**Kick-off: flying camera dolly**

Our stadium customers own four-winch rope systems and want a new cable-suspended camera dolly: the part that hangs on the four ropes over the pitch and aims a broadcast camera. We expect to build 12 a year. It is a premium product: picture and safety come before cost. We are a small maker of camera rigs with a few fitters, and we can't pay for hard production tooling.

**It must fit**
- Four 4 mm aramid ropes, pulling up to 1.2 kN each. Two bring optical fibres for video and control.
- Ropes that arrive from level to 55° above level, and up to 35° to either side of their diagonals.
- Winches that fly it at 9 m/s and accelerate it at 4.5 m/s².
- The customers' 14.4 V V-mount packs, changed without tools.
- A box camera with two 1/4-20 threads (ISO 1222), a long zoom and a gun microphone.

**Targets**
- 34 kg at most, including 6.5 kg of camera and accessories.
- No taller than 1.9 m with the camera level, to stand in our trucks.
- Four hours at an average of 150 W.
- Endless pan. Tilt from 40° above level to 20° past straight down. Roll 50° each way. All three at 360°/s with the payload on.
- A level horizon in flight, in wind up to 12 m/s.
- Rain, and -10 to 40 °C.

**Safety**
- An emergency stop or a lost control link must cut power to every drive without relying on software. The picture stays on during a stop.
- The failure of one rope attachment must not drop the dolly.

## Design

**What flight asks of the dolly**

- At 4.5 m/s² the pull of the ropes leans atan(4.5/9.81) = 25° from upright.
- The largest vertical load is 34 × (9.81 + 4.5) = 487 N. Each rope can still pull 1,200 N, because shallow ropes pull mostly against each other.
- Four hours at 150 W take 600 Wh.

**Decisions**

1. **The frame hangs in a driven two-axis gimbal.** A frame fixed to the rope hub would lean 25° with the ropes. Roll could correct that, but a ±60° roll axis would have only 35° left of the 50° asked. The gimbal moves ±35° on both axes, which cross at one point between the uprights.

2. **The batteries are the ballast.** The camera hangs about 540 mm below the gimbal. Four packs (5.8 kg) sit in a pod 760 mm above it. With the packs at gimbal height, another 5.8 kg of dead weight would have to go on top, and the dolly would weigh about 39 kg. Four packs of 260 Wh hold 1,040 Wh. Two would hold only 520.

3. **Each gimbal axis has two small geared motors.** I estimate 5.1 N m of wind torque at 13 m/s, still to be tested. One 22 mm gearmotor gives 0.015 × 300 × 0.56 × 1.2 A = 3 N m, so a pair gives 6, and 7.5 at peak. Direct drive with 1.25 N m torque motors would need five an axis, at 350 g each. Slip couplings set to 4 N m, just above a gearmotor's peak of 3.75, protect the gearheads from shocks. An encoder on the pivot itself keeps the angle true after a slip. Each pivot bearing (6000) carries 487/2 = 243 N. The two beside the hub stand only 42 mm apart, so the outer drives' torque adds up to 7.5/0.042 = 179 N there.

4. **Ropes end on drums, not in a clamp alone.** A clamp with friction 0.1 on two sides would have to squeeze the rope with 1,200/0.2 = 6 kN, fibre included. Four and a half turns on a 72 mm drum leave 1,200/e^(0.1 × 28.3) = 71 N for a small clamp plate, with a stopper knot behind it. The drum sits on a flat arm of 7075 aluminium, whose neck is 12 mm thick. I estimate under 70 MPa there, to be tested, against a yield near 500.

5. **Each rope has two hinges.** The arm swings ±42° in a knuckle, and the knuckle lifts from -10 to 62° on a hub lug. A rope at full swing bends the lift hinge with 1,200 × sin 42° × 0.026 = 21 N m, so that hinge has an 8 mm shoulder screw and the swing hinge a 6 mm one.

6. **There is a second way for the load at the hub.** A safety loop runs through all four drums. A 3 mm steel wire ties it to the tip of the hub stem, above the castle nut and its split pin.

7. **Pan, roll and tilt are direct drives of one design.** The gimbal's gearmotors turn at 120°/s, a third of what the head needs. A frameless motor of 1.25 N m, 2.5 at peak, has no backlash, but the load must balance. With 10.4 kg on the roll axis, 1 mm of offset costs 10.4 × 9.81 × 0.001 = 0.10 N m. So the pan tube slides in a slit clamp, the camera slides ±12 mm sideways and ±10 mm along the lens, and its base moves ±6 mm in height.
   - Two 6806 bearings carry each shaft. On roll, the front one sees in flight at most 149 N × (221 + 38.5)/38.5 = 1.0 kN.
   - A 110 N wave spring keeps the bearings seated in calm air. The hardest case is tilt at 60° of roll, where 8.1 kg push back along the shaft with 8.1 × (9.81 × sin 60° + 4.5) = 105 N. That leaves only 5 N, so the fitted spring must be measured. If wind adds to that, a shim lands on a ledge after 0.15 mm.

8. **Every head axis has a slip ring.** Endless pan needs one. For tilt, a torsion lead that bears 360° a metre would need (42 + 115)/2/360 = 0.2 m of free length, and the shaft is 67 mm long. A 12.5 mm capsule fits the 14 mm bore of the roll and tilt shafts, so no lead is twisted.

9. **The frame is also the balancing rail and the cable duct.** It is 520 × 850 mm of 35 mm square tube with 2 mm walls. The gimbal clamps slide on the uprights against a scale. Head power, data and video run inside the tubes. The two fibre tails hang in slack loops to couplers on the uprights, and one lead loops across to the gimbal.

10. **A stop works through relays.** Two relays feed all drives. Their coils are in series with the main switch and a fail-safe contact in the fibre multiplexer, which opens on a stop or a dark fibre. The camera has a separate fused feed.

**Making twelve a year**

- Hub, knuckles, rope arms, gimbal beams and bearing cheeks: milled 7075. Head arms, pan housing, gimbal clamps and frame corners: milled 6061. Inside corners are rounded for the cutter.
- Motor housings and drums: turned aluminium. Shafts, pivots and hub stem: stainless steel 303, with bearing seats ground where they run.
- Deck, battery walls and brackets: 5052 sheet, laser cut and folded, with clinch nuts for most threads.
- Hood and bowl: ASA, vacuum formed over simple patterns. Their sides taper by more than 5° so that they release.
- Fan horn, plug shroud and cable outlets: printed PA12.
- Rain covers: coated fabric, shaped and sewn, with hook and loop.
- Bought: motors, bearings, slip rings, encoders, packs and their plates, multiplexer, connectors.

**Assembly and service**

1. Screw the frame together round its corner pieces, with the deck on the top bar.
2. Fit boards, battery walls, multiplexer and bowl.
3. Build the three axis motors: press both bearings onto the shaft by their inner rings, then slide the housing over them.
4. Join the motors with the arms, mount the camera and covers, and bolt the head under the frame.
5. Build gimbal and rope hub on the bench, pass them in between the uprights and close the clamps.
6. Balance tilt, roll and pan in that order. Fit packs and hood, then set the gimbal clamps so that the dolly hangs slightly bottom-heavy.

For a pack change, two thumb screws free the hood, and each pack has its release on top.

**Check against the brief**

- Mass 34 kg: to be weighed. The estimate is 33.6 kg, a margin of only 1%. What the changes below add beyond 0.4 kg must be saved elsewhere.
- Payload 6.5 kg: **missed**, as the four balance weights take about 1.2 kg of it. The cradle must seat the camera further back to balance without them. Its cover already passes the roll arm within 10 mm, so the side tube must be longer; by how much has to be worked out.
- Height 1.9 m: met, 1.67 m from hood to microphone windshield. The stand for the truck isn't in the model yet and may add 0.22 m.
- Four hours: met, 1,040 Wh for 600. Cold packs are to be tested.
- Rope pull 1.2 kN: to be tested; by estimate, knuckle and arm stay under 100 MPa. The clamp squeezes the rope to 68% of its section, so light loss in the fibre must be measured.
- Rope angles: met with the hub level, for the lift or the swing of one rope at a time, with the others at 15° or less. Steep neighbours and steep lift with full swing are to be tested; if drums touch, the lugs must stand further out. **Missed with a hub leaning 25°**: for ropes 35° aside, knuckles and lugs must allow -atan(tan 25°/cos 35°) = -30° to atan(tan 55°/cos 35°) + 25 = 85°. If the hub leans sideways, the swing reaches asin √((cos 25° × sin 35°)² + sin² 25°) = 42°, which leaves nothing of its ±42°, so that must grow too.
- Pan: met, endless. Roll: met, ±60°.
- Tilt: met. The controller's limits are 40° up and 110° down, inside the stops at 42° and 115°.
- 360°/s: pan and tilt are rated for it, to be tested. **Roll misses.** With about 0.18 kg m², 2.5 N m over 60° reaches √(2 × 2.5 × 1.05/0.18) = 5.4 rad/s, about 300°/s, before it must brake. To start and brake within the 50° asked, its motor and driver must peak above 0.18 × 6.28²/(2 × 0.87) = 4.1 N m.
- Level horizon in 12 m/s wind: to be tested when hovering, where I estimate 5.1 × (12/13)² = 4.3 N m against the rated 6. **Missed at full speed upwind**: 21 m/s of air asks 5.1 × (21/13)² = 13.3 N m, against 7.5. Larger gearmotors must be rated above 13.3/2 = 6.7 N m each, with couplings to match; how far above depends on the wind torque measured.
- Acceleration: met in calm air, 25° of lean within 35°. Drag in strong wind adds to the lean and has to be worked out: above 34 × (9.81 × tan 35° - 4.5) = 81 N, the gimbal needs more than ±35°.
- Rain and temperature: to be tested. The leads to tilt drive and camera pass a bare hole in the side tube, because a grommet would narrow the way for their plugs. Its edge is still sharp in the model and must be rounded. The open SC fibre couplers must give way to sealed ones.
- Stop: met in the wiring for a stop or a dark fibre: both relays drop out, and the camera's feed bypasses them. A control link that fails behind a lit fibre must open the contact too, without software. A welded relay would keep its drives live, so each needs a second in series. No axis has a brake, so roll and tilt can coast into their rubber buffers. Past 50° up or 135° down the lens drawn could touch the plug shroud, the pan housing or an arm. So a pin with a 16 mm rubber sleeve, 32 mm ahead of the tilt axis, meets an edge of the cradle cheek at 42° up and another at 115° down. If the rubber gives way entirely, the 8 mm pin stops tilt asin(8/32) - asin(4/32) = 7° later, at 49° and 122°. Upward, that leaves under 1° for pin and cheek to bend, which has to be worked out. A coast into it at 360°/s is to be tested. Lenses are changed with the dolly in a stand.
- Second load path: provided for rope attachments and hub nut; its strength in a sudden catch is to be tested. Stem, gimbal and pivots remain single. Slack steel wires must tie the safety loop to both uprights, past the gimbal; their size has to be worked out and the catch tested.
- Packs without tools: met, with two thumb screws and a release at each pack. Camera threads: met, two 1/4-20 screws reach 25.4 - 2.2 - 6.35 - 12.5 = 4.35 mm into sockets drawn 9 mm deep. No hard tooling: met, only hood and bowl need patterns.
- Long zoom: not shown. The model has a wide zoom of 240 mm; the customers' lens must be named, and its balance and clearance worked out. Gun microphone: met, the bracket takes one of 21 mm.
- Cost: not costed.

The model that follows still lacks the camera's seat further back with its longer side tube, the wider rope hinges, the stronger roll motor and gimbal gearmotors, the wires to the uprights, the sealed fibre couplers, the rounded edge of the cable hole, the second stop relays, a stop contact that also opens when the control link fails behind a lit fibre, and the stand for the truck. It can't be released without them.

design.py (build123d, millimetres) builds the pieces and their assembly, and ends with product, the parts list, where each made piece names the folder of its shop programs. Its other words: bodies: what moves as one, the first standing still; joins: how the copies of a body hold; joints: a tree, each at 0 in the pose drawn; stops: copies that meet at the end of a range; cables: drawn only; order: each copy with the way it comes from, and how far; show: about six seconds of the product at work; stands: false if it is held, hung or bolted down; mounted: what a wall, door or bench holds; part_of: the larger machine; yearly: how many are made in a year; spec: the ratings, loads, sizes and flows of such a product; drives: what moves each axis; tools: tool points with their payload. Part 1 of 4:

FILE: design.py
"""Flying dolly of a four-rope stadium camera: rope hub, driven gimbal, frame, battery pod and three-axis head."""
import math
from collections import defaultdict
from contextlib import contextmanager
from functools import cache

from build123d import *


# ---- Pose and ranges, degrees
FLYING_HEIGHT = 725.5
OUTER_POSE, PAN_POSE, ROLL_POSE, TILT_POSE = -18, -24, -7, -32
HUB_CLOCK = -45
ROPE_POSES = [(6, 36), (59, 7), (45, -7), (13, 39)]  # lift and swing of each termination
GIMBAL_RANGE, ROLL_RANGE, TILT_RANGE = 35, 60, (-115, 42)  # tilt: down and up, where its stops meet
LIFT_RANGE, SWING_RANGE, USUAL_LIFT = (-10, 62), 42, 15

# ---- Threads, fits, sheet
PITCH = {2.5: 0.45, 3: 0.5, 4: 0.7, 5: 0.8, 6: 1, 8: 1.25, 12: 1.75}
CLEAR = {2.5: 2.7, 3: 3.4, 4: 4.5, 5: 5.5, 6: 6.6, 8: 9}
WASHER = {5: (5.3, 10, 1), 6: (6.4, 12, 1.6)}
LEAD_IN, SLIP, PRESS, BEARING_FIT, SEAT_FIT, ROD_PLAY = 0.5, 0.04, 0.04, 0.01, 0.02, 0.1
CLINCH, RIVET_NUT = {3: (4.2, 6.3, 1.5), 4: (5.4, 7.9, 2)}, (5, 8)  # hole, body and height of a clinch nut; hole and length of an M3 rivet nut
COVER_T, GUARD_T, BRACKET_T, DECK_T, ADAPTER_T = 1.52, 1.9, 2.28, 3.04, 4.76
BOARD_T, CLOTH_T, PLUG_L, SOCKET_D, SOCKET_PITCH, GROMMET_LIP = 1.6, 1, 30, 12, 1, 1
AXIS_LEAD, COAX, CABLE_WAY = 3, 2.5, 14  # every closed way in the head passes a plug beside the other leads

# ---- Frame
FRAME_W, FRAME_H, TUBE, TUBE_WALL = 520, 850, 35, 2
CORNER_CHAMFER, CORNER_CUT = 34, 40
CORNER_LEG, CORNER_PLAY, CORNER_CHEEK, RELIEF_D = 78, 0.2, 8, 7
CORNER_T = TUBE - 2 * TUBE_WALL - 0.2  # set to 0.2 under the measured bore of each lot of tube
CORNER_SCREWS = (36, 66)
STRIP_SIZE, STRIP_SCREWS = (140, 25, 8), (-60, -20, 20, 60)
DECK_SLOT_X, HEAD_SLOT_X, LEAD_SLOT = 104, 178, (30, 22)
OUTLET_Z, OUTLET_W, OUTLET_ANGLE, OUTLET_SCREW, OUTLET_SEAT, OUTLET_BORE = 490, 30, 30, (10, 12), 4, 6.5
COUPLER_Z, COUPLER_L, COUPLER_SCREW, COUPLER_FOOT, COUPLER_AXIS = 565, 64, 11, 3, 8
SCALE_SIZE, SCALE_Z, SCALE_STEP = (305, 13, 0.76), 85, 10

# ---- Gimbal
GIMBAL_Z = 198
CLAMP_W, CLAMP_BAND, CLAMP_WAIST, CLAMP_PLATE_T, CLAMP_CAP_T, CLAMP_GAP = 60, 18, 34, 10, 6, 1
CLAMP_SCREW_Y, CLAMP_SCREW_Z, CLAMP_SINK = 23.5, (21, -39), 4
BEAM_W, BEAM_H, BEAM_TOP, LONG_BEAM, CROSS_BEAM = 26, 28, -42, 426, 284
LAP, LAP_SCREW = 10, 7.5
WELL_X, WELL_SIZE, GIMBAL_SOCKET_X = 157, (42, 18), -166
CHEEK_T, CHEEK_R, INNER_CHEEK_Y = 12, 18, 17
FOOT_L, FOOT_W, FOOT_H, FOOT_SCREWS, FOOT_SCREW_DROP = 26, 18, 16, (6, 19), 9
PIVOT_BORE, PIVOT_OD, PIVOT_W = 10, 26, 8  # bearing 6000, sealed, clearance C3 as both rings are tight
CHEEK_SEAT, PIVOT_SEAT, PIN_HEAD, PIN_L, INNER_SHAFT_L = PIVOT_OD - SEAT_FIT, 14, (17, 2), 60, 158
STUB_D, STUB_FLAT, STUB_ROUND, PIN_SHOULDER = 8, 3.5, 2, (FRAME_W - LONG_BEAM) / 2 - TUBE
PIN_FLAT, SHAFT_FLAT = (PIN_SHOULDER + CHEEK_T + STUB_ROUND, PIN_L), (INNER_CHEEK_Y + CHEEK_T + STUB_ROUND, INNER_SHAFT_L / 2)
SENSOR_D, SENSOR_T, SENSOR_TAB, SENSOR_SCREW, SENSOR_HUB, SENSOR_FLOOR = 28, 9, (24, 20), (-19, 6), 14, 3
POST_T, POST_TOP, POST_NEAR, POST_SCREW_Y = 12, 15, 116, 7.5
POST_WIRE, WIRE_HOLE = (6, -21), 7
CUP_D, CUP_L, CUP_BORE, CUP_FLOOR = 25, 15, 22.4, 3  # the gearhead reaches through its post into this cup
GEARMOTOR_D, GEARMOTOR_L, GEARMOTOR_PILOT, GEARMOTOR_SCREW_R, GEARMOTOR_SCREWS = 22, 85, 11, 8.5, 4
GEARHEAD_L, GEARHEAD_FACE = 43, CUP_L - CUP_FLOOR  # four planetary stages
GEARMOTOR_SHAFT, GEARMOTOR_FLAT, GEARMOTOR_FLAT_Z = 6, 2.5, (6, 19)
GUARD_L, GUARD_H, GUARD_SCREW, GUARD_SCREW_Z, GUARD_THREAD = 77, 24, 2.5, 8.5, 8
COUPLING_D, COUPLING_L, COUPLING_HUB, COUPLING_GAP = 34, 38, (20, 10), 4

# ---- Hub and rope terminations
BLOCK_W, BLOCK_TOP, STEM_D, STEM_DOWEL_R = 30, 19, 16, 15
COLLAR_D, COLLAR_H, HUB_D, HUB_H = 42, 16, 40, 25
LUG_T, LUG_R, LIFT_R, HUB_WASHER = 14, 10, 36, (13, 24, 2.5)
HUB_Z = BLOCK_TOP + COLLAR_H
STEM_THREAD, STEM_THREAD_Z, STEM_CORE, STEM_RELIEF, STEM_TIP = 12, (HUB_Z + HUB_H + 1, HUB_Z + HUB_H + 15), 9, 3, 8
CASTLE_NUT, CASTLE_SLOT, SPLIT_PIN_HOLE, BOND_D, BOND_HOLE = (18, 10), (3.5, 5), 3.2, 3, 3.5
SPLIT_PIN_Z, BOND_Z = HUB_Z + HUB_H + HUB_WASHER[2] + CASTLE_NUT[1] - CASTLE_SLOT[1] / 2, STEM_THREAD_Z[1] + 3
KNUCKLE_W, KNUCKLE_H, KNUCKLE_L, FORK_PLAY = 25, 20, 26, 0.3
HINGE_HOLE, HINGE_THREAD, HINGE_HEAD = 6, (5, 9.5), (10, 4.5, 3)
LIFT_HOLE, LIFT_THREAD, LIFT_HEAD = 8, (6, 11), (13, 5.5, 4)  # the lift hinge is the stouter one: a rope that swings aside bends it
BUSH_D, BUSH_FLANGE, LIFT_BUSH_D, LIFT_FLANGE = 8, (12, 1), 10, (15, 1)  # two in each eye and in each lug
EYE_R, EYE_H, ARM_T, ARM_HOLES, ARM_HOLE_D = 8, 10, 6, (18, 25, 32, 39), 4.5
FORK_W, FORK_H = LUG_T + 2 * LIFT_FLANGE[1] + FORK_PLAY, EYE_H + 2 * BUSH_FLANGE[1] + FORK_PLAY
NECK_L, NECK_T, NECK_CLEAR = 58, 12, 82  # thick up to a circle round the rope's turns: under 70 MPa at full pull, a seventh of its yield
ROPE_D, ROPE_TURNS, ROPE_SHOWN, ROPE_PULL = 4, 4.5, 900, 1200
RING_X, RING_D, DRUM_D, DRUM_BORE, DRUM_W, DRUM_FLANGE = 68, 84, 72, 56, 23, 3
DRUM_PILOT, DRUM_SCREW_R, DRUM_SCREWS = 59, 32.5, 8
RING_Z = (DRUM_D + ROPE_D) / 2
GRIP_X, GRIP_Z, GRIP_W, GRIP_T, GRIP_SCREW = RING_X + 46, 2 * RING_Z, 24, 6, 7
GRIP_GROOVE, GRIP_GAP = (4.3, 1.2), 0.8  # the plate stands clear of the arm, so all of its screws' force squeezes the rope, to 68% of its section
ARM_FACE = ARM_T - EYE_R

# ---- Pod: rim radius, shoulder radius, shoulder height, crown height, blend
HOOD, HOOD_WALL, HOOD_Z = (177, 154, 226, 242, 34), 1.8, 4
BOWL, BOWL_WALL, BOWL_Z = (161, 155, 64, 100, 48), 2, 6
BOWL_DRAIN = 5  # at its lowest point, for the rain that runs in along the top bar
HOOD_SCREW_Z, HOOD_TAB_W, HOOD_TAB_H, HOOD_TAB_SCREWS = 30, 24, 46, (133, 147)
BOWL_SCREW_Z, BOWL_SCREW_ANGLES, BOWL_WASHER = 22, (14, 166, 194, 346), (4.3, 9, 1)
DECK_R, DECK_TAB_W, DECK_TAB_ROOT, DECK_TAB_H = 155, 16, 142, 23
PACK_SIZE, PACK_Z, PACK_LEAN, PACK_ANGLES = (100, 160, 58), 104, 5, (57, 123, 237, 303)
MOUNT_SIZE, MOUNT_SCREWS, MOUNT_SEAT = (84, 140, 12), [(x, y) for x in (-23, 23) for y in (-46, 26)], 6  # V-mount plate
WALL_R, WALL_W, WALL_H, WALL_FOOT, WALL_FLANGE = 86, 60, 150, 26, 22
WALL_FOOT_SCREW, LID_SCREW_R, WALL_LEAD, WALL_HOLE = (103, 18), 59, -58, 16
LID_SIZE, SWITCH_X, SWITCH_HOLE = (180, 116), -76, (13, 19.2)
MUX_SIZE, MUX_SCREWS, MUX_PORTS = (120, 70, 44), (60, 40), (-24, -8, 8, 24)
POD_BOARD, POD_BOARD_HOLES, POD_SPACER = (120, 76), (108, 64), 25
POWER_SOCKETS = {"J1": (23, 30), "J2": (-12, 30), "J3": (-23, -30), "J4": (12, -30), "J5": (-52, 12), "J6": (48.5, 0), "J7": (52, 17), "J8": (52, -17), "J9": (-55, -21)}
STABILISER_SOCKETS = {"J1": (52, 17), "J2": (55, -8), "J3": (-54, 0)}

# ---- Axis motor of the head: z runs from the face of its carrier toward the output
CAN_D, CAN_L, CAN_CHAMFER, CAN_SCREW_R = 88, 40, 6, 40
CAN_PILOT, RECESS, CARRIER_T = 73, 2.5, 24
STATOR_D, STATOR_BORE, STATOR_Z, ROTOR_D, ROTOR_BORE, ROTOR_Z = 69, 45, (1, 27), 44, 33, (4, 24)
AXIS_BORE, AXIS_OD, AXIS_W, AXIS_BALL, FRONT_BEARING_Z = 30, 42, 7, 3.5, 29  # bearing 6806: tight on the shaft, sliding in its seat
WAVE_SPRING, WAVE_FREE, WAVE_SEAT = (35, 39.8, 1.5), 2.6, 40  # as fitted; it preloads the pair of bearings with 110 N
BEARING_SHIM, END_FLOAT = (36, 41.8, 0.5), 0.15  # the shim is picked for this float; it lands on a ledge before the magnet ring reaches its reader
SEAL_D, SEAL_W, SHAFT_BORE, SHAFT_SCREW_R, SHAFT_SCREWS = 37, 4, CABLE_WAY, 11, 6  # the screws keep the shaft's end shut up to 80 N m, four times the overhang on roll
MAGNET_BORE, MAGNET_D, MAGNET_Z = 20, 34, (-13.7, -11.7)  # 0.4 from the reading chip under the driver board
DRIVER_D, DRIVER_HOLE, DRIVER_ROOM, DRIVER_Z, DRIVER_SCREW_R = 64, 18, 66, -15, 27.5
DRIVER_SOCKETS, DRIVER_LEAD_Z, PHASE_HOLE = {"J1": (-8, 18.5), "J2": (15, 5), "J3": (0, -28), "J4": (0, -25)}, -19, (0, 27.5)
CAP_FLANGE, CAP_H, CAP_CROWN, CAP_WALL = 3, 11, 68, 3
CAP_SCREWS, CAP_NOTCH = (73, 26), 8.5  # the cap comes off while the motor stays bolted
LABYRINTH, SOCKET_DEPTH, WEB, HUB_ROOM, CHANNEL_W = 1, 12, 4, 31, 12
OUTPUT_Z, AXIS_SEAT = CAN_L + LABYRINTH, AXIS_OD + BEARING_FIT
STOP_R, STOP_PIN, STOP_DEPTH, BUFFER_D, TILT_BUFFER_D = 32, (8, 20), 8, 22, 16  # with its thin rubber crushed, tilt still stops within 50 up
STOP_LUG_R, STOP_LUG_ANGLES, STOP_LUG_FOOT = 42, (75, 60), 38  # a lug on each flank of the roll arm meets its buffer with a radial face
CAPSULE_D, CAPSULE_L, CAPSULE_COLLAR, CAPSULE_CORE = 12.5, 45, (16, 1), (6, 40)  # the slip ring in the shafts of roll and tilt
CAPSULE_STUB, CAPSULE_FLATS = (9, 4), 7  # the end of its core, which stands still and carries the fixed tails
CAPSULE_BUSH, CAPSULE_Z = (CAPSULE_D - 0.1, 12), MAGNET_Z[0] - GROMMET_LIP  # its collar seats on the bush's lip
STAY_HUB, STAY_W, STAY_T, STAY_FOOT, STAY_SEAT = 17, 9, 2, (7, 3), 4  # the feet lift its arms 1.2 clear of the driver's parts
STAY_SLOT, STAY_SLOT_END = CAPSULE_FLATS + 0.4, -3
TAIL_ARCH_Z, COAX_TAIL_X = -30, 2.3  # the fixed tails arch under the cap, the coax on the inside of the bend

# ---- Head
ADAPTER_SIZE, ADAPTER_R, HEAD_BOLTS, LOCK_WASHER = (320, 176), 55, (76, 93), (8.7, 16.6, 2)
HOUSING_H, HOUSING_WALL, HOUSING_SIDE, HOUSING_END, HOUSING_WAIST = 58, 4, (62, 85), (112, 52), 72
GASKET_T, GASKET_GAP, BOLT_BOSS, WEEP_HOLE, DRIVER_WAY = 1.5, 1, 14, (100, 2.5), (56, 80)
BAY_SIZE, BAY_DEPTH, CONTACT_SIZE, CONTACT_SCREW, DISPLAY_SIZE = (104, 46), 28, (40, 18, 10), 15, (44, 38, 2)
DISPLAY_Y, PANEL_SIZE, PANEL_SCREWS, FLANK_RECESS = 17, (96, 52), (87, 42), (26, 36, 1.5)
BAY_LIP, BAY_LIP_X, BAY_LIP_SCREW, LATCH_Y, LATCH_THREAD = (9, 38), -55.5, 9, 80, (4, 5)
BOW_D, BOW_SPAN, BOW_H, BOW_Y, BOW_STUD = 5, 38, 20, 40, (4, 8)
HEAD_SOCKETS, HEAD_SOCKET_Z = (-21, 0, 21), 32
HEAD_BOARD, HEAD_BOARD_HOLES, HEAD_BOARD_X, HEAD_SPACER = (46, 92), (38, 84), 80, 8
HEAD_BOARD_SOCKETS = {"J1": (-8, HEAD_SOCKETS[1]), "J2": (15, HEAD_SOCKETS[0]), "J3": (-14, 17), "J4": (-11, -22), "J5": (-12, 28)}
RING_PLATE, SLIP_RING_D, SLIP_RING_H, SLIP_RING_SCREW_R, SLIP_RING_STUB = (84, 46), 33, 28, 21.5, 10
SLIP_RING_FLANGE, SLIP_RING_OUTLET = (52, 2.5), (20, 23)
SHROUD_WALL, SHROUD_TAPER, SHROUD_SCREWS = 2.5, 8, [(x, side * y) for x, y in ((100, 79), (151, 42)) for side in (-1, 1)]
ROLL_DROP, ROLL_BACK, TILT_SIDE, TILT_AHEAD = 280, 254, 132, 62
ARM_H, ARM_W, ARM_FLANGE, EDGE = 28.5, 40, 64, 2
ARM_TUBE, ARM_TUBE_WALL, PAN_TUBE_Z, SIDE_TUBE_X = 30, 2, ROLL_DROP - 49, 144
PAN_BLOCK, PAN_TUBE_START, TILT_BLOCK, SIDE_TUBE_START, BLOCK_SIDE = (50, 125), 80, (48, 92), 56, 20.5
PINCH, EAR, EAR_SCREW, EAR_SEAT, SLIT_W, SAW_D, SAW_REACH, SAW_STOP = 5, 32, 23, 12, 1.6, 63, 9, 14
PAN_SAW_STOP = PAN_BLOCK[1] - PAN_TUBE_START  # the pan tube is held by friction alone, so its socket is slit down to the floor
BLOCK_SCREWS, DROP_SCREWS, ELBOW_SCREWS, PAN_WELL = (8, 22), (-9, 3), (8, 20), (44, 74)
LOCATOR, LOCATOR_X, LOCATOR_Z, LOCATOR_SEAT = 6, 70, 17, 24  # a screw through each clamp into the side tube clocks it, and holds it if the clamp slackens
ROD_Z, ROD_LUG, ROD_L, ROD_DEPTH = PAN_TUBE_Z - 31, (110, 122), 90, 10
DROP_W, DROP_FRONT, DROP_STEP, DROP_ROOM, DROP_SOCKET = 60, 12, 52, (56, ROD_Z - 12, 38), 24
DROP_COVER_SCREWS = [(x, y) for x in (62, 131, 200) for y in (-23, 23)]
PAN_COVER_SCREWS = [(x, y) for x in (24, 68) for y in (-12, 12)]
ROLL_COVER_SCREWS = [(x, y) for x in (30, 110) for y in (-12, 12)]

# ---- Cradle and payload: x to the right, y along the lens, z up
CRADLE_SHIFT = (17, -10, 5)  # from where roll and tilt cross; it balances both
CAMERA_X, LENS_Z, CAMERA_Y, CAMERA_W, CAMERA_TOP = 25, 13, (-132, 15), 86, 70
CAMERA_SCREWS, CAMERA_THREAD, CAMERA_SCREW_L, CAMERA_WASHER = (-78, -40), (6.35, 1.27), 25.4, (7.2, 11.5, 2.2)  # 1/4-20 UNC, 4.35 into the sockets as in ISO 1222
BALANCE_TRAVEL, CAMERA_HOLE, SLIDE_SIZE = (24, 20, 12), 7, (63, 54, 6.35)  # sideways, along the lens and in height
BAYONET_D, BAYONET_L, LENS_L, LENS_D, SHADE_SIZE = 42, 8, 240, 95, (156, 128, 55)  # B4 mount
BASE_TOP, BASE_T, BASE_Y, SIDE_T, POST_X = -52, 12.5, (-100, 40), 14, 92
BASE_LEFT, BASE_BOTTOM = OUTPUT_Z - TILT_SIDE + SIDE_T - CRADLE_SHIFT[0], BASE_TOP - BASE_T
CHEEK_SCREWS, WEIGHT_POST_SCREWS = (-30, -8, 14), (-93, -81)
WEIGHT_D, WEIGHT_L, WEIGHT_Y, WEIGHT_Z, WEIGHT_LUG, WEIGHT_STUD, WEIGHT_THREAD = 30, 55, -118, 14, 24, 50, (6, 16)
RAIL_D, RAIL_WALL, RAIL_SPAN, RAIL_DROP, RAIL_Y = 15, 2.5, 60, 85, (0, 285)  # 15 mm lightweight rod standard
SADDLE_SIZE, SADDLE_Y, SADDLE_SCREWS, SADDLE_GAP = (104, 30, 19), 22, (-45, 0, 45), 0.5
MIC_Y, MIC_Z, MIC_D, MIC_BRACKET_T, WINDSHIELD = 268, -194, 21, 12, (92, 104)
IMU_SIZE, IMU_AT, IMU_SCREW = (30, 40, 14), (-36, -62), 25
GUSSET_Y, FAN_Z, FAN_SIZE, FAN_T, FAN_SCREWS, FAN_HOLE, FAN_FOOT_SCREW = 44, 101, 40, 10, 32, 34, (14, 4)
HORN = (62, 76, 50)
HEM, SLEEVE_HEM = BASE_TOP + 1, -30
# Rain cover, one row at each place along the lens: y, left, right, top, blend
CAMERA_COVER = [(-152, -52, 76, 58, 22), (-136, -60, 80, 80, 22), (-108, -68, 82, 90, 30), (-76, -70, 89, 98, 42),
                (-40, -68, 106, 112, 62), (0, -65, 123, 128, 78), (GUSSET_Y, -62, 130, 134, 84)]
LENS_SLEEVE = [(GUSSET_Y + CLOTH_T, -62, 130, 61, 36), (85, -59, 130, 61, 36), (125, -56, 129, 66, 40), (165, -47, 126, 65, 38),
               (205, -49, 116, 72, 40), (250, -54, 106, 78, 28), (285, -55, 105, 79, 22), (306, -55, 105, 79, 22)]
# The arms' rain sleeves likewise, along each arm from its motor's axis; each sits on a hook-and-loop pad
MOTOR_END = [(-50, -18, 18, 30, 10), (-38, -35, 35, 37, 14), (-20, -46, 46, 39.6, 16), (0, -49, 49, 39.6, 17), (20, -49, 49, 39.6, 19)]
DROP_SLEEVE = MOTOR_END + [(70, -50, 47, 38, 24), (130, -45, 45, 36, 24), (190, -39, 41, 34, 18), (245, -35, 35, 32, 14), (268, -24, 24, 28, 8)]
TILT_SLEEVE = MOTOR_END + [(70, -40, 44, 41, 18), (130, -34, 36, 45, 20), (192, -32, 32, 50, 16), (214, -30, 30, 49, 14), (225, -24, 24, 42, 14)]
PAN_SLEEVE = [(47, -32, 37, 16, 8), (85, -33, 38, 17.1, 10), (120, -33, 38, 17, 11), (161, -35, 35, 20, 16)]
ROLL_SLEEVE = [(52, -30, 30, 5, 12), (76, -27, 27, 4.6, 11), (101, -29, 29, 6, 12)]
RAIN_COVERS = {"Camera cover": (CAMERA_COVER, HEM, (True, False)), "Lens sleeve": (LENS_SLEEVE, HEM, (False, False)),
               "Pan sleeve": (PAN_SLEEVE, SLEEVE_HEM, (False, False)), "Drop sleeve": (DROP_SLEEVE, SLEEVE_HEM, (True, True)),
               "Roll sleeve": (ROLL_SLEEVE, SLEEVE_HEM, (False, False)), "Tilt sleeve": (TILT_SLEEVE, SLEEVE_HEM, (True, True))}  # rows, hem, closed ends
PAD_D, PAD_T = 25, 4
# From where to where a flap closes each sleeve round its arm: sewn to one hem, with hook-and-loop tape along the other
FLAPS = {"Lens": (170, 300), "Pan": (82, 108), "Drop": (46, 190), "Roll": (54, 99), "Tilt": (46, 175)}

# ---- Features that many pieces share
UP, DOWN, RIGHT, LEFT, BACK, FRONT = (0, 0, 0), (180, 0, 0), (0, 90, 0), (0, -90, 0), (-90, 0, 0), (90, 0, 0)
ON, UNDER = (Align.CENTER, Align.CENTER, Align.MIN), (Align.CENTER, Align.CENTER, Align.MAX)
SIDES = (-1, 1)
CUT = Mode.SUBTRACT


def at(x=0, y=0, z=0, facing=UP):
    """A place on a face: its z axis points out of the material."""
    return Location((x, y, z), facing)


def polar(r, angle):
    return r * math.cos(math.radians(angle)), r * math.sin(math.radians(angle))


def ring_of(r, count, start=0, z=0, facing=UP):
    return [at(*polar(r, start + k * 360 / count), z, facing) for k in range(count)]


def corners_of(size, z=0, facing=UP, x=0):
    return [at(x + a * size[0] / 2, b * size[1] / 2, z, facing) for a in SIDES for b in SIDES]


def lifted(places, by):
    return [place * Pos(0, 0, by) for place in places]


def behind(places, t):
    """The same holes on the far face of a wall."""
    return [place * at(z=-t, facing=DOWN) for place in places]


def bore(places, d, depth, lead=0):
    with Locations(*places):
        Cylinder(d / 2, depth, align=UNDER, mode=CUT)
        if lead:
            Cone(d / 2, d / 2 + lead, lead, align=UNDER, mode=CUT)


def tap_drill(d, pitch=None):
    return round(d - (pitch or PITCH[d]) + 0.01, 1)


def tapped(places, d, depth):
    """A blind thread, with its tap drill three pitches deeper."""
    bore(places, d, depth)
    bore(places, tap_drill(d), depth + 3 * PITCH[d])


def block(x, y, z, mode=Mode.ADD):
    with Locations((sum(x) / 2, sum(y) / 2, sum(z) / 2)):
        Box(abs(x[1] - x[0]), abs(y[1] - y[0]), abs(z[1] - z[0]), mode=mode)


def about(width, middle=0):
    return middle - width / 2, middle + width / 2


def panel(x, y, r=0, mode=Mode.ADD):
    with Locations((sum(x) / 2, sum(y) / 2)):
        if r:
            RectangleRounded(abs(x[1] - x[0]), abs(y[1] - y[0]), r, mode=mode)
        else:
            Rectangle(abs(x[1] - x[0]), abs(y[1] - y[0]), mode=mode)


def figure(points, mode=Mode.ADD):
    """A polygon; a third number at a corner is its radius."""
    flat = [p[:2] for p in points]
    if sum(a[0] * b[1] - a[1] * b[0] for a, b in zip(flat, flat[1:] + flat[:1])) < 0:
        flat.reverse()
    face = Face(Wire.make_polygon(flat))
    for x, y, r in (p for p in points if len(p) == 3):
        face = face.fillet_2d(r, [face.vertices().sort_by_distance((x, y, 0))[0]])
    add(face, mode=mode)


def pocket(place, x, y, r, depth):
    with BuildSketch(Plane(place)) as mouth:
        panel(x, y, r)
    extrude(mouth.sketch, -depth, mode=CUT)


def turned(profile):
    """Revolves (diameter, z) corners about z; a third number is that corner's chamfer."""
    corners = [Vector(p[0] / 2, p[1]) for p in profile]
    points = []
    for k, (p, here) in enumerate(zip(profile, corners)):
        beside = corners[k - 1], corners[(k + 1) % len(corners)]
        points += [here + (other - here).normalized() * p[2] for other in beside] if len(p) == 3 else [here]
    with BuildSketch(Plane.XZ) as half:
        figure([(p.X, p.Y) for p in points])
    revolve(half.sketch, Axis.Z)


def folded(path, t):
    """Section of a sheet of thickness t whose middle follows the path, with an inside radius of t."""
    spots = [Vector(p) for p in path]
    ways = [(b - a).normalized() for a, b in zip(spots, spots[1:])]
    faces = {1: [], -1: []}
    for k, spot in enumerate(spots):
        a, b = ways[max(k - 1, 0)], ways[min(k, len(ways) - 1)]
        mitre, turn = Vector(0, 0, 1).cross(a + b) / (1 + a.dot(b)), a.cross(b).Z
        for side in SIDES:
            p = spot + mitre * (side * t / 2)
            faces[side].append((p.X, p.Y, t if side * turn > 0 else 2 * t) if abs(turn) > 1e-6 else (p.X, p.Y))
    figure(faces[-1] + faces[1][::-1])


def rim(part, z):
    """The outer edges of the flat faces at height z."""
    return [e for f in part.faces().filter_by(Plane.XY) if abs(f.center().Z - z) < 1e-4 for e in f.outer_wire().edges()]


# ---- Frame
def corner_screws(length):
    return [at(end * (length / 2 - u), side * TUBE / 2, TUBE / 2, BACK if side > 0 else FRONT) for end in SIDES for u in CORNER_SCREWS for side in SIDES]


def frame_tube(length):
    """Square tube along x, outer wall at z = 0, mitred, with the tip of each mitre cut off."""
    end = [(length / 2 - CORNER_CUT, 0), ((length - CORNER_CUT) / 2, CORNER_CUT / 2), (length / 2 - TUBE, TUBE)]
    with BuildSketch(Plane.XZ) as side:
        figure(end + [(-x, z) for x, z in end[::-1]])
    extrude(side.sketch, TUBE / 2, both=True)
    block(about(length), about(TUBE - 2 * TUBE_WALL), (TUBE_WALL, TUBE - TUBE_WALL), CUT)
    bore(corner_screws(length), CLEAR[4], TUBE_WALL)


RIVET_NUTS = [at(FRAME_H / 2 - z, s * y, TUBE) for y, z in ((OUTLET_SCREW[0], OUTLET_Z + OUTLET_SCREW[1]), (COUPLER_SCREW, COUPLER_Z)) for s in SIDES]


def make_upright():
    with BuildPart() as p:
        frame_tube(FRAME_H)
        pocket(at(FRAME_H / 2 - OUTLET_Z - 5, 0, TUBE), about(24), about(9), 4, TUBE_WALL)
        bore(RIVET_NUTS, RIVET_NUT[0], TUBE_WALL, LEAD_IN)
    return p.part


def make_top_bar():
    with BuildPart() as p:
        frame_tube(FRAME_W)
        bore([at(x, facing=DOWN) for x in STRIP_SCREWS], CLEAR[5], TUBE_WALL)
        bore([at(s * x, facing=DOWN) for x in HOOD_TAB_SCREWS for s in SIDES], 9, TUBE_WALL)  # room for the deck's clinch nuts
        for s in SIDES:
            pocket(at(s * DECK_SLOT_X, facing=DOWN), *map(about, LEAD_SLOT), 5, TUBE_WALL)
    return p.part


def make_bottom_bar():
    with BuildPart() as p:
        frame_tube(FRAME_W)
        bore([at(x, facing=DOWN) for x in STRIP_SCREWS], CLEAR[5], TUBE_WALL)
        pocket(at(HEAD_SLOT_X, facing=DOWN), *map(about, LEAD_SLOT), 5, TUBE_WALL)
    return p.part


def make_corner():
    """Two legs inside the tubes and a cap over their cut tips; z is the corner's diagonal."""
    plane = Plane((0, 0, 0), x_dir=(1, 0, 1), z_dir=(0, -1, 0))
    near, far = TUBE_WALL + CORNER_PLAY, TUBE - TUBE_WALL - CORNER_PLAY
    leg = [(CORNER_CUT - near, near), (CORNER_LEG, near, 3), (CORNER_LEG, far, 3)]
    relief = CORNER_CUT + RELIEF_D / math.sqrt(2)
    with BuildPart() as p:
        with BuildSketch(plane):
            figure(leg + [(far, far)] + [(c[1], c[0], *c[2:]) for c in leg[::-1]])
            with Locations((far + 1, far + 1)):
                Circle(RELIEF_D / 2, mode=CUT)
            with Locations((relief, 0), (0, relief)):
                SlotOverall(22, RELIEF_D, rotation=-45, mode=CUT)
            with Locations(*[spot for u in CORNER_SCREWS for spot in ((u, TUBE / 2), (TUBE / 2, u))]):
                Circle(4 / 2, mode=CUT)
        extrude(amount=CORNER_T / 2, both=True)
        block(about(2 * CORNER_LEG), about(CORNER_T - 2 * CORNER_CHEEK), (0, 2 * CORNER_LEG), CUT)  # cable way
        with BuildSketch(plane):
            figure([(CORNER_CHAMFER, 0), (CORNER_CUT, 0), (0, CORNER_CUT), (0, CORNER_CHAMFER)])
        extrude(amount=TUBE / 2, both=True)
    return p.part


def make_nut_strip():
    with BuildPart() as p:
        Box(*STRIP_SIZE, align=ON)
        bore([at(x, facing=DOWN) for x in STRIP_SCREWS], 5, STRIP_SIZE[2])
    return p.part


def scale_ticks():
    """Place and length of each engraved tick."""
    return [(x, 10 if k % 5 == 0 else 5) for k, x in enumerate(range(SCALE_STEP, SCALE_SIZE[0], SCALE_STEP))]


def make_scale_strip():
    length, width, t = SCALE_SIZE
    with BuildPart() as p:
        block((0, length), about(width), (0, t))
        with BuildSketch(Plane.XY.offset(t)):
            for x, tick in scale_ticks():
                panel(about(0.2, x), about(tick))
        extrude(amount=-0.3, mode=CUT)
    return p.part


def outlet_screws():
    return [at(OUTLET_SEAT, s * OUTLET_SCREW[0], OUTLET_SCREW[1], RIGHT) for s in SIDES]


OUTLET_MOUTH = at(0, 0, 3, (0, -OUTLET_ANGLE, 0)) * at(z=-21, facing=DOWN)


def make_cable_outlet():
    with BuildPart() as p:
        with BuildSketch(Plane.XZ):
            figure([(0, -20), (4, -20), (19, -12, 2), (5, 24, 2), (0, 24)])
        extrude(amount=OUTLET_W / 2, both=True)
        bore([OUTLET_MOUTH], OUTLET_BORE, 40)
        bore(lifted([OUTLET_MOUTH], 4), 10, 4)
        bore(outlet_screws(), CLEAR[3], OUTLET_SEAT)
        bore(lifted(outlet_screws(), 12), 6.5, 12)
    return p.part


# ---- Gimbal
def clamp_screws(x):
    return [at(x, s * CLAMP_SCREW_Y, z, RIGHT) for s in SIDES for z in CLAMP_SCREW_Z]


def clamp_outline():
    (low, top), (bottom, high) = (about(CLAMP_BAND, z) for z in CLAMP_SCREW_Z)
    wide, waist = CLAMP_W / 2, CLAMP_WAIST / 2
    half = [(wide, bottom, 2), (wide, high, 2), (waist, high, 5), (waist, low, 5), (wide, low, 2), (wide, top, 2)]
    figure(half + [(-y, z, r) for y, z, r in half[::-1]])


def make_clamp_plate():
    """On the inner face of an upright (x = 0); it carries the pivot pin."""
    with BuildPart() as p:
        with BuildSketch(Plane.YZ):
            clamp_outline()
        extrude(amount=-CLAMP_PLATE_T)
        bore([at(facing=RIGHT)], PIN_HEAD[0] + 1, PIN_HEAD[1])
        bore([at(-PIN_HEAD[1], facing=RIGHT)], PIVOT_SEAT, CLAMP_PLATE_T, LEAD_IN)
        bore(clamp_screws(0), 4, CLAMP_PLATE_T)
    return p.part


def make_clamp_cap():
    """On the outer face of an upright (x = 0); its four legs stop short of the plate, so that the screws squeeze the tube."""
    with BuildPart() as p:
        with BuildSketch(Plane.YZ.offset(CLAMP_CAP_T)):
            clamp_outline()
        extrude(amount=CLAMP_GAP - TUBE - CLAMP_CAP_T)
        block((-TUBE, 0), about(TUBE + 0.4), about(120), CUT)
        block((0, 1.2), about(SCALE_SIZE[1] + 2), about(120), CUT)
        bore(clamp_screws(CLAMP_CAP_T), CLEAR[4], TUBE + CLAMP_CAP_T)
        bore(clamp_screws(CLAMP_CAP_T), 8, CLAMP_SINK)
    return p.part


def make_pivot_pin():
    head, seat, journal, shoulder = PIN_HEAD[0], PIVOT_SEAT + PRESS, PIVOT_BORE + BEARING_FIT, PIN_SHOULDER
    with BuildPart() as p:
        turned([(0, 0.2), (head, 0.2, 0.3), (head, PIN_HEAD[1]), (seat, PIN_HEAD[1]), (seat, shoulder, LEAD_IN), (journal, shoulder),
                (journal, shoulder + CHEEK_T, LEAD_IN), (STUB_D - SLIP, shoulder + CHEEK_T), (STUB_D - SLIP, PIN_L, LEAD_IN), (0, PIN_L)])
        block((STUB_FLAT, STUB_D), about(STUB_D), PIN_FLAT, CUT)
    return p.part


def make_inner_shaft(cross_hole=True):
    end, journal = INNER_SHAFT_L / 2, PIVOT_BORE + BEARING_FIT
    half = [(PIVOT_SEAT - SLIP, INNER_CHEEK_Y, LEAD_IN), (journal, INNER_CHEEK_Y), (journal, INNER_CHEEK_Y + CHEEK_T, LEAD_IN),
            (STUB_D - SLIP, INNER_CHEEK_Y + CHEEK_T), (STUB_D - SLIP, end, LEAD_IN), (0, end)]
    with BuildPart() as p:
        turned([(c[0], -c[1], *c[2:]) for c in half[::-1]] + half)
        for s in SIDES:
            block((STUB_FLAT, STUB_D), about(STUB_D), [s * z for z in SHAFT_FLAT], CUT)
        if cross_hole:
            bore([at(0, PIVOT_SEAT / 2, 0, BACK)], 4, PIVOT_SEAT)
    return p.part


def foot_screws(face, way, z):
    """Through both walls of a beam, into the foot of a cheek whose bearing face lies at x = face."""
    return [at(face + way * u, s * BEAM_W / 2, z - FOOT_SCREW_DROP, BACK if s > 0 else FRONT) for u in FOOT_SCREWS for s in SIDES]


def beam(length, cheek, way):
    """A bar along x under z = 0, with mortises for two cheeks and holes for two motor posts."""
    Box(length, BEAM_W, BEAM_H, align=UNDER)
    for s in SIDES:
        pocket(at(), (s * (cheek - way * 5), s * (cheek + way * (FOOT_L + 4))), about(FOOT_W), 3.5, FOOT_H + 1)
        bore(foot_screws(s * cheek, s * way, 0), CLEAR[4], BEAM_W / 2)
        posts = [at(s * (POST_NEAR + POST_T / 2), y * POST_SCREW_Y, -BEAM_H, DOWN) for y in SIDES]
        bore(posts, CLEAR[4], BEAM_H)
        bore(posts, 8, 6)


def make_long_beam():
    with BuildPart() as p:
        beam(LONG_BEAM, LONG_BEAM / 2, -1)
        block(about(BEAM_W + 0.1), about(BEAM_W), (-BEAM_H, LAP - BEAM_H), CUT)
        tapped(corners_of((2 * LAP_SCREW, 2 * LAP_SCREW), LAP - BEAM_H, DOWN), 4, 12)
        for s in SIDES:
            pocket(at(s * WELL_X), *map(about, WELL_SIZE), 3.5, BEAM_H)  # wiring slot, open below so that rain runs through
        bore([at(GIMBAL_SOCKET_X, BEAM_W / 2, -BEAM_H / 2, BACK)], SOCKET_D, BEAM_W / 2)
    return p.part


def make_cross_beam():
    with BuildPart() as p:
        beam(CROSS_BEAM, INNER_CHEEK_Y, 1)
        block(about(2 * INNER_CHEEK_Y), about(FOOT_W), (-FOOT_H - 1, 0), CUT)
        block(about(BEAM_W + 0.1), about(BEAM_W), (LAP - BEAM_H, 0), CUT)
        bore(corners_of((2 * LAP_SCREW, 2 * LAP_SCREW), -BEAM_H, DOWN), CLEAR[4], LAP)
    return p.part


def sensor_screws(z):
    return [at(SENSOR_SCREW[0], s * SENSOR_SCREW[1], z) for s in SIDES]


SENSOR_SEAT = at(-CHEEK_T, facing=LEFT)


def make_bearing_cheek():
    with BuildPart() as p:
        with BuildSketch(Plane.YZ):
            Circle(CHEEK_R)
            figure([(-CHEEK_R, 0), (-BEAM_W / 2, BEAM_TOP), (BEAM_W / 2, BEAM_TOP), (CHEEK_R, 0)])
        extrude(amount=-CHEEK_T)
        block((-FOOT_L, 0), about(FOOT_W - 0.1), (BEAM_TOP - FOOT_H, BEAM_TOP))
        bore([at(facing=RIGHT)], CHEEK_SEAT, PIVOT_W, LEAD_IN)
        bore([at(facing=RIGHT)], PIVOT_OD - 4, CHEEK_T)
        bore(foot_screws(0, -1, BEAM_TOP)[::2], 4, BEAM_W)
        tapped([SENSOR_SEAT * s for s in sensor_screws(0)], 3, 8)
    return p.part


def guard_screws(y):
    return [at(-POST_T / 2, s * y, z * GUARD_SCREW_Z, BACK if s > 0 else FRONT) for s in SIDES for z in SIDES]


def gearmotor_screws():
    return [at(CUP_L, facing=RIGHT) * hole for hole in GEARMOTOR_HOLES]


GEARMOTOR_HOLES = ring_of(GEARMOTOR_SCREW_R, GEARMOTOR_SCREWS)
WIRE_HOLES = [at(0, s * POST_WIRE[0], POST_WIRE[1], RIGHT) for s in SIDES]


def make_motor_post():
    with BuildPart() as p:
        block((-POST_T, 0), about(BEAM_W), (BEAM_TOP, POST_TOP))
        chamfer(p.edges().filter_by(Axis.X).group_by(Axis.Z)[-1], 1.5)
        with BuildSketch(Plane.YZ):
            Circle(CUP_D / 2)
        extrude(amount=CUP_L)
        bore([at(-POST_T, facing=LEFT)], CUP_BORE, POST_T + GEARHEAD_FACE, LEAD_IN)
        bore([at(GEARHEAD_FACE, facing=LEFT)], GEARMOTOR_PILOT, CUP_FLOOR, LEAD_IN)
        bore(gearmotor_screws(), CLEAR[2.5], CUP_FLOOR)
        bore(WIRE_HOLES, WIRE_HOLE, POST_T)
        bore(guard_screws(BEAM_W / 2), GUARD_SCREW, GUARD_THREAD)
        tapped([at(-POST_T / 2, s * POST_SCREW_Y, BEAM_TOP, DOWN) for s in SIDES], 4, 10)
    return p.part


def make_motor_guard():
    y = (BEAM_W + GUARD_T) / 2
    with BuildPart() as p:
        with BuildSketch():
            folded([(0, y), (-GUARD_L, y), (-GUARD_L, -y), (0, -y)], GUARD_T)
        extrude(amount=GUARD_H / 2, both=True)
        bore(guard_screws(BEAM_W / 2 + GUARD_T), CLEAR[GUARD_SCREW], GUARD_T)
    return p.part


# ---- Hub and terminations
def stem_dowel(z, clock=0, facing=UP):
    return [at(*polar(STEM_DOWEL_R, 45 - clock), z, facing)]


def stem_profile():
    """From the centre block up: the hub's seat, a relief, the nut's thread and a tip for the safety bond."""
    (start, end), seat, lead = STEM_THREAD_Z, STEM_D - SLIP, (STEM_THREAD - STEM_CORE) / 2
    return [(seat, BLOCK_TOP), (seat, start - STEM_RELIEF - 1), (seat - 2, start - STEM_RELIEF), (STEM_CORE, start - STEM_RELIEF), (STEM_CORE, start), (STEM_THREAD, start),
            (STEM_THREAD, end - lead), (STEM_CORE, end), (STEM_CORE, end + STEM_TIP - LEAD_IN), (STEM_CORE - 2 * LEAD_IN, end + STEM_TIP), (0, end + STEM_TIP)]


def make_hub_stem():
    with BuildPart() as p:
        block(about(BLOCK_W), about(BLOCK_W), (-BLOCK_W / 2, BLOCK_TOP))
        fillet(p.edges().filter_by(Axis.Z), 3)
        turned([(0, BLOCK_TOP), *stem_profile()])
        bore([at(0, BLOCK_W / 2, 0, BACK)], PIVOT_SEAT, BLOCK_W, LEAD_IN)
        bore([at(BLOCK_W / 2, facing=RIGHT)], 4 - SEAT_FIT, BLOCK_W)  # cross pin
        bore(stem_dowel(BLOCK_TOP), 4 - SEAT_FIT, 6)
        bore([at(STEM_D / 2, 0, SPLIT_PIN_Z, RIGHT)], SPLIT_PIN_HOLE, STEM_D)
        bore([at(STEM_D / 2, 0, BOND_Z, RIGHT)], BOND_HOLE, STEM_D)
    return p.part


def make_collar():
    with BuildPart() as p:
        turned([(STEM_D, 0, 0.8), (COLLAR_D, 0, 1), (COLLAR_D, COLLAR_H, 1), (STEM_D, COLLAR_H, 0.8)])
        bore(stem_dowel(COLLAR_H), 4.2, COLLAR_H)
    return p.part


def make_hub():
    with BuildPart() as p:
        Cylinder(HUB_D / 2, HUB_H - 2 * LUG_R, align=ON)
        with BuildSketch(Plane.XY.offset(HUB_H)) as plan:
            Circle(HUB_D / 2)
            Rectangle(2 * LIFT_R, LUG_T)
            Rectangle(LUG_T, 2 * LIFT_R)
            fillet(plan.vertices().sort_by_distance((0, 0, 0))[:8], 3.5)
        extrude(amount=-2 * LUG_R)
        pivots = [Rot(0, 0, 90 * k) * at(LIFT_R, LUG_T / 2, HUB_H - LUG_R, BACK) for k in range(4)]
        with Locations(*pivots):
            Cylinder(LUG_R, LUG_T, align=UNDER)
        bore(pivots, LIFT_BUSH_D, LUG_T)
        bore([at(facing=DOWN)], STEM_D, HUB_H, LEAD_IN)
        bore(stem_dowel(0, HUB_CLOCK, DOWN), 4.1, 8)
    return p.part


def make_knuckle():
    """Two forks at right angles: one lifts on a lug of the hub, the rope arm swings in the other."""
    side, top = KNUCKLE_W / 2, KNUCKLE_H / 2
    with BuildPart() as p:
        block((0, KNUCKLE_L), about(KNUCKLE_W), about(KNUCKLE_H))
        with Locations(at(facing=BACK)):
            Cylinder(top, KNUCKLE_W)
        with Locations(at(KNUCKLE_L)):
            Cylinder(side, KNUCKLE_H)
        block((-top, LUG_R + 1.5), about(FORK_W), about(KNUCKLE_H), CUT)
        block((KNUCKLE_L - EYE_R - 1.5, KNUCKLE_L + side), about(KNUCKLE_W), about(FORK_H), CUT)
        bore([at(0, side, 0, BACK)], LIFT_HOLE, KNUCKLE_W)
        bore([at(KNUCKLE_L, 0, top)], HINGE_HOLE, KNUCKLE_H)
    return p.part


RING = at(RING_X, ARM_FACE, RING_Z, BACK)
GRIP = at(GRIP_X, ARM_FACE, GRIP_Z, BACK)


def drum_screws(z):
    return ring_of(DRUM_SCREW_R, DRUM_SCREWS, 180 / DRUM_SCREWS, z, DOWN)


def make_rope_arm():
    """The rope pulls along x, in line with the eye and tangent to the foot of the ring."""
    (near, far), (low, high) = about(GRIP_W, GRIP_X), about(GRIP_W, GRIP_Z)
    shank = [(0, -EYE_H / 2), (16, -EYE_H / 2), (RING_X, RING_Z - RING_D / 2), (RING_X, 14), (20, 9, 4), (15, EYE_H / 2, 4), (0, EYE_H / 2)]
    with BuildPart() as p:
        with BuildSketch(Plane.XZ.offset(-ARM_FACE)) as side:
            figure(shank)
            figure([(RING_X - 10, RING_Z + RING_D / 2 - 4), (RING_X, low), (far, low, 3), (far, high, 3), (near, high, 12)])
            with Locations((RING_X, RING_Z)):
                Circle(RING_D / 2)
            fillet([side.vertices().sort_by_distance(spot)[0] for spot in ((RING_X - 32, 11), (near, low))], 3.5)
        extrude(amount=ARM_T)
        with BuildSketch(Plane.XZ.offset(-ARM_FACE)):
            figure(shank)
            panel((0, NECK_L), about(RING_D), mode=Mode.INTERSECT)
            with Locations((RING_X, RING_Z)):
                Circle(NECK_CLEAR / 2, mode=CUT)
        extrude(amount=ARM_T - NECK_T)
        bore([at(x, -EYE_R, 2, FRONT) for x in ARM_HOLES], ARM_HOLE_D, NECK_T)
        with BuildSketch():
            Circle(EYE_R)
            panel((0, EYE_R + 4), about(2 * EYE_R))
        extrude(amount=EYE_H / 2, both=True)
        bore([at(z=EYE_H / 2)], BUSH_D, EYE_H)
        bore([RING], DRUM_PILOT, ARM_T, LEAD_IN)
        bore([RING * s for s in drum_screws(-ARM_T)], CLEAR[3], ARM_T)
        bore([GRIP * s for s in corners_of((2 * GRIP_SCREW, 2 * GRIP_SCREW))], 4, ARM_T)
    return p.part


def make_rope_drum():
    top, pilot = DRUM_W + DRUM_FLANGE, DRUM_PILOT - 2 * SLIP
    with BuildPart() as p:
        turned([(DRUM_BORE, -3), (pilot, -3, LEAD_IN), (pilot, 0), (DRUM_D, 0), (DRUM_D, DRUM_W), (RING_D, DRUM_W, 0.8), (RING_D, top, 0.8), (DRUM_BORE, top, 1.5)])
        tapped(drum_screws(0), 3, 8)
    return p.part

def make_rope_clamp():
    with BuildPart() as p:
        with BuildSketch():
            RectangleRounded(GRIP_W, GRIP_W, 3)
        extrude(amount=GRIP_T)
        block(about(GRIP_W), about(GRIP_GROOVE[0]), (0, GRIP_GROOVE[1]), CUT)
        bore(corners_of((2 * GRIP_SCREW, 2 * GRIP_SCREW), GRIP_T), CLEAR[4], GRIP_T)
    return p.part


# ---- Pod
def dome(shape, inset=0, skirt=0):
    """A tapered drum with a crowned top, standing on z = 0; the skirt carries its wall on downward."""
    foot, shoulder, high, crown, blend = shape
    with BuildPart() as p:
        with BuildSketch(Plane.XZ) as half:
            with BuildLine():
                Polyline((0, crown - inset), (0, -skirt), (dome_radius(shape, -skirt) - inset, -skirt), (shoulder - inset, high - inset))
                TangentArc((0, crown - inset), (shoulder - inset, high - inset), tangent=(1, 0))
            make_face()
            fillet(half.vertices().sort_by_distance((shoulder, high))[0], blend - inset)
        revolve(axis=Axis.Z)
    return p.part


def dome_radius(shape, z):
    return shape[0] - (shape[0] - shape[1]) * z / shape[2]


def on_dome(shape, z, angle):
    lean = math.degrees(math.atan((shape[0] - shape[1]) / shape[2]))
    return Rot(0, 0, angle) * at(dome_radius(shape, z), 0, z, (0, 90 - lean, 0))


HOOD_SCREWS = [on_dome(HOOD, HOOD_SCREW_Z, angle) for angle in (0, 180)]
BOWL_SCREWS = [on_dome(BOWL, BOWL_SCREW_Z, angle) for angle in BOWL_SCREW_ANGLES]
BOWL_PLACE = at(z=BOWL_Z, facing=DOWN)
HOOD_TAB_INSET, DECK_TAB_INSET = HOOD_WALL + 0.45, BOWL_WALL + 0.25


def make_hood():
    with BuildPart() as p:
        add(dome(HOOD))
        add(dome(HOOD, HOOD_WALL, 1), mode=CUT)
        bore(lifted(HOOD_SCREWS, 1), 5, 5)
    return p.part


def make_bowl():
    with BuildPart() as p:
        add(dome(BOWL))
        add(dome(BOWL, BOWL_WALL, 1), mode=CUT)
        with BuildSketch(Plane.YZ):
            RectangleRounded(TUBE + 3, 2 * (BOWL_Z + TUBE + 1.5), 3.5)
        extrude(amount=BOWL[0] + 1, both=True, mode=CUT)
        bore(lifted(BOWL_SCREWS, 1), 5, 5)
        bore([at(z=BOWL[3] + 1)], BOWL_DRAIN, 5)
    return p.part


def wall_foot_screws(z):
    return [at(WALL_FOOT_SCREW[0], s * WALL_FOOT_SCREW[1], z) for s in SIDES]


DECK_NUTS = [at(s * x, 0, DECK_T) for x in HOOD_TAB_SCREWS for s in SIDES] + [Rot(0, 0, angle) * s for angle in PACK_ANGLES for s in wall_foot_screws(DECK_T)]


def make_deck():
    """The pod's floor, on the top bar, with four tabs folded down for the bowl"""
    tab = [(dome_radius(BOWL, BOWL_Z - z) - DECK_TAB_INSET - DECK_T / 2, z) for z in (DECK_T / 2, -DECK_TAB_H)]
    with BuildPart() as p:
        with BuildSketch():
            Circle(DECK_R)
            for angle in BOWL_SCREW_ANGLES:
                with Locations(Rot(0, 0, angle)):
                    panel((DECK_TAB_ROOT, DECK_R + 10), about(DECK_TAB_W + 8), 1.5, CUT)
            for s in SIDES:
                panel(about(LEAD_SLOT[0], s * DECK_SLOT_X), about(LEAD_SLOT[1]), 5, CUT)
                panel(about(56), (s * 60, s * 140), 14, CUT)
            with GridLocations(216, 112, 2, 2):
                Circle(22, mode=CUT)
        extrude(amount=DECK_T)
        for angle in BOWL_SCREW_ANGLES:
            with BuildSketch(Plane.XZ.rotated((0, 0, angle))):
                folded([(DECK_TAB_ROOT - 1, DECK_T / 2), *tab], DECK_T)
            extrude(amount=DECK_TAB_W / 2, both=True)
        bore([BOWL_PLACE * s for s in BOWL_SCREWS], CLINCH[4][0], 8)
        bore([at(x, 0, DECK_T) for x in STRIP_SCREWS], CLEAR[5], DECK_T)
        bore(DECK_NUTS, CLINCH[4][0], DECK_T)
        bore(corners_of(POD_BOARD_HOLES, DECK_T), 3, DECK_T)
    return p.part


def make_hood_tab():
    """Stands on the deck (z = 0), about the pod's axis."""
    leg = [(dome_radius(HOOD, z + DECK_T - HOOD_Z) - HOOD_TAB_INSET - BRACKET_T / 2, z) for z in (BRACKET_T / 2, HOOD_TAB_H)]
    with BuildPart() as p:
        with BuildSketch(Plane.XZ):
            folded([(HOOD_TAB_SCREWS[0] - 8, BRACKET_T / 2), *leg], BRACKET_T)
        extrude(amount=HOOD_TAB_W / 2, both=True)
        bore([at(x, 0, BRACKET_T) for x in HOOD_TAB_SCREWS], CLEAR[4], BRACKET_T)
        bore([Pos(0, 0, HOOD_Z - DECK_T) * HOOD_SCREWS[0]], CLINCH[4][0], 8)
    return p.part


# The outer face of a battery wall, behind the middle of its pack: y runs up the wall
WALL_FACE = at(WALL_R, 0, BRACKET_T / 2, (0, -PACK_LEAN, 0)) * Location(Plane((BRACKET_T / 2, 0, PACK_Z), x_dir=(0, 1, 0), z_dir=(1, 0, 0)))
MOUNT_NUTS, LID_NUTS = [WALL_FACE * at(*spot) for spot in MOUNT_SCREWS], [at(LID_SCREW_R, 0, WALL_H)]


def make_battery_wall():
    top = WALL_R - (WALL_H - BRACKET_T) * math.tan(math.radians(PACK_LEAN))
    low, high = BRACKET_T / 2, WALL_H - BRACKET_T / 2
    with BuildPart() as p:
        with BuildSketch(Plane.XZ):
            folded([(WALL_R + WALL_FOOT, low), (WALL_R, low), (top, high), (top - WALL_FLANGE, high)], BRACKET_T)
        extrude(amount=WALL_W / 2, both=True)
        bore(wall_foot_screws(BRACKET_T), CLEAR[4], BRACKET_T)
        bore(LID_NUTS, CLINCH[4][0], BRACKET_T)
        bore(MOUNT_NUTS, CLINCH[3][0], BRACKET_T)
        bore([WALL_FACE * at(0, WALL_LEAD)], WALL_HOLE, BRACKET_T)
        pocket(WALL_FACE, about(28), (-36, 22), 8, BRACKET_T)
    return p.part


def lid_screws():
    return [at(*polar(LID_SCREW_R, angle), BRACKET_T) for angle in PACK_ANGLES]


def make_core_lid():
    x, y = LID_SIZE[0] / 2, LID_SIZE[1] / 2
    half = [(38, -y, 5), (x, -22, 5), (x, 22, 5), (38, y, 5)]
    with BuildPart() as p:
        with BuildSketch():
            figure(half + [(-a, -b, r) for a, b, r in half])
            panel(about(SWITCH_HOLE[0], SWITCH_X), about(SWITCH_HOLE[1]), mode=CUT)
        extrude(amount=BRACKET_T)
        bore(lid_screws(), CLEAR[4], BRACKET_T)
        bore(corners_of(MUX_SCREWS, BRACKET_T), CLEAR[3], BRACKET_T)
    return p.part


def peg_hole(socket, ahead, aside=0):
    """For the locating peg of a socket."""
    return [at(socket[0] + ahead, socket[1] + aside, BOARD_T)]


def bare_board(size, holes, pegs=(), peg_d=3):
    with BuildPart() as p:
        with BuildSketch():
            RectangleRounded(*size, 3)
        extrude(amount=BOARD_T)
        bore(corners_of(holes, BOARD_T), 3.2, BOARD_T)
        if pegs:
            bore(pegs, peg_d, BOARD_T)
    return p.part


def make_power_board():
    return bare_board(POD_BOARD, POD_BOARD_HOLES, peg_hole(POWER_SOCKETS["J6"], 3))


def make_stabiliser_board():
    return bare_board(POD_BOARD, POD_BOARD_HOLES)


def make_head_board():
    return bare_board(HEAD_BOARD, HEAD_BOARD_HOLES, peg_hole(HEAD_BOARD_SOCKETS["J1"], 5.4, -4.8), 1.8)


# ---- Axis motor, the same for pan, roll and tilt
def can_screws(z):
    return ring_of(CAN_SCREW_R, 4, 45, z, DOWN)


def cap_screws(z, facing=DOWN):
    return corners_of(CAP_SCREWS, z, facing)


def driver_screws(z, facing=DOWN):
    return ring_of(DRIVER_SCREW_R, 3, 60, z, facing)


def shaft_screws(z):
    return ring_of(SHAFT_SCREW_R, SHAFT_SCREWS, 180 / SHAFT_SCREWS, z)


def stop_pins(z):
    """On the can's face, where the lugs of the roll arm meet the buffers; all three cans have these holes and the one for tilt."""
    half = ROLL_RANGE + STOP_LUG_ANGLES[0] + math.degrees(math.asin(BUFFER_D / 2 / STOP_R))
    return [at(*polar(STOP_R, s * half - 90), z) for s in SIDES]


TILT_STOP = at(-STOP_R, 0, CAN_L)  # straight ahead of the tilt axis; one pin serves both ends


def carrier_features(motor=Location()):
    """What makes a link the rear end shield of its motor: register, bearing seat, and the driver's room with three pads"""
    bore([motor], CAN_PILOT, RECESS, LEAD_IN)
    bore([motor * at(z=-RECESS)], AXIS_SEAT, AXIS_W + BEARING_SHIM[2] + END_FLOAT, LEAD_IN)
    bore([motor * at(z=-RECESS)], WAVE_SEAT, AXIS_W + BEARING_SHIM[2] + WAVE_SPRING[2])
    bore([motor], MAGNET_D + 1, CARRIER_T)
    bore([motor * at(z=-CARRIER_T, facing=DOWN)], DRIVER_ROOM, CARRIER_T + DRIVER_Z)
    with BuildSketch(Plane(motor * at(z=DRIVER_Z))) as relief:
        Circle(DRIVER_ROOM / 2)
        with PolarLocations(DRIVER_SCREW_R + 3, 3, 60):
            SlotOverall(15, 7, mode=CUT)
        fillet([v for v in relief.vertices() if abs(Vector(v).length - DRIVER_ROOM / 2) < 1e-3 and abs(v.Y) > 1], 5)
    extrude(relief.sketch, 2, mode=CUT)
    bore([motor * at(*PHASE_HOLE)], 8, CARRIER_T)
    tapped([motor * s for s in driver_screws(DRIVER_Z)], 3, 6)
    bore([motor * s for s in can_screws(-CARRIER_T)], CLEAR[4], CARRIER_T)
    tapped([motor * s for s in cap_screws(-CARRIER_T)], 3, 6.5)


def hub_features(thick, channel=0):
    """What fits a link on a motor shaft, from its face at z = 0: socket, dowel hole, screw holes and the cable's way"""
    bore([at(facing=DOWN)], AXIS_BORE, SOCKET_DEPTH, LEAD_IN)
    with BuildSketch(Plane.XY.offset(thick)) as room:
        Circle(HUB_ROOM / 2)
        if channel:
            panel((0, channel), about(CHANNEL_W), 5)
    extrude(room.sketch, SOCKET_DEPTH + WEB - thick, mode=CUT)
    bore([at(z=thick)], SHAFT_BORE, thick)
    bore(shaft_screws(SOCKET_DEPTH + WEB), CLEAR[4], WEB)
    bore([at(-SHAFT_SCREW_R, 0, SOCKET_DEPTH + WEB)], 3.1, WEB)
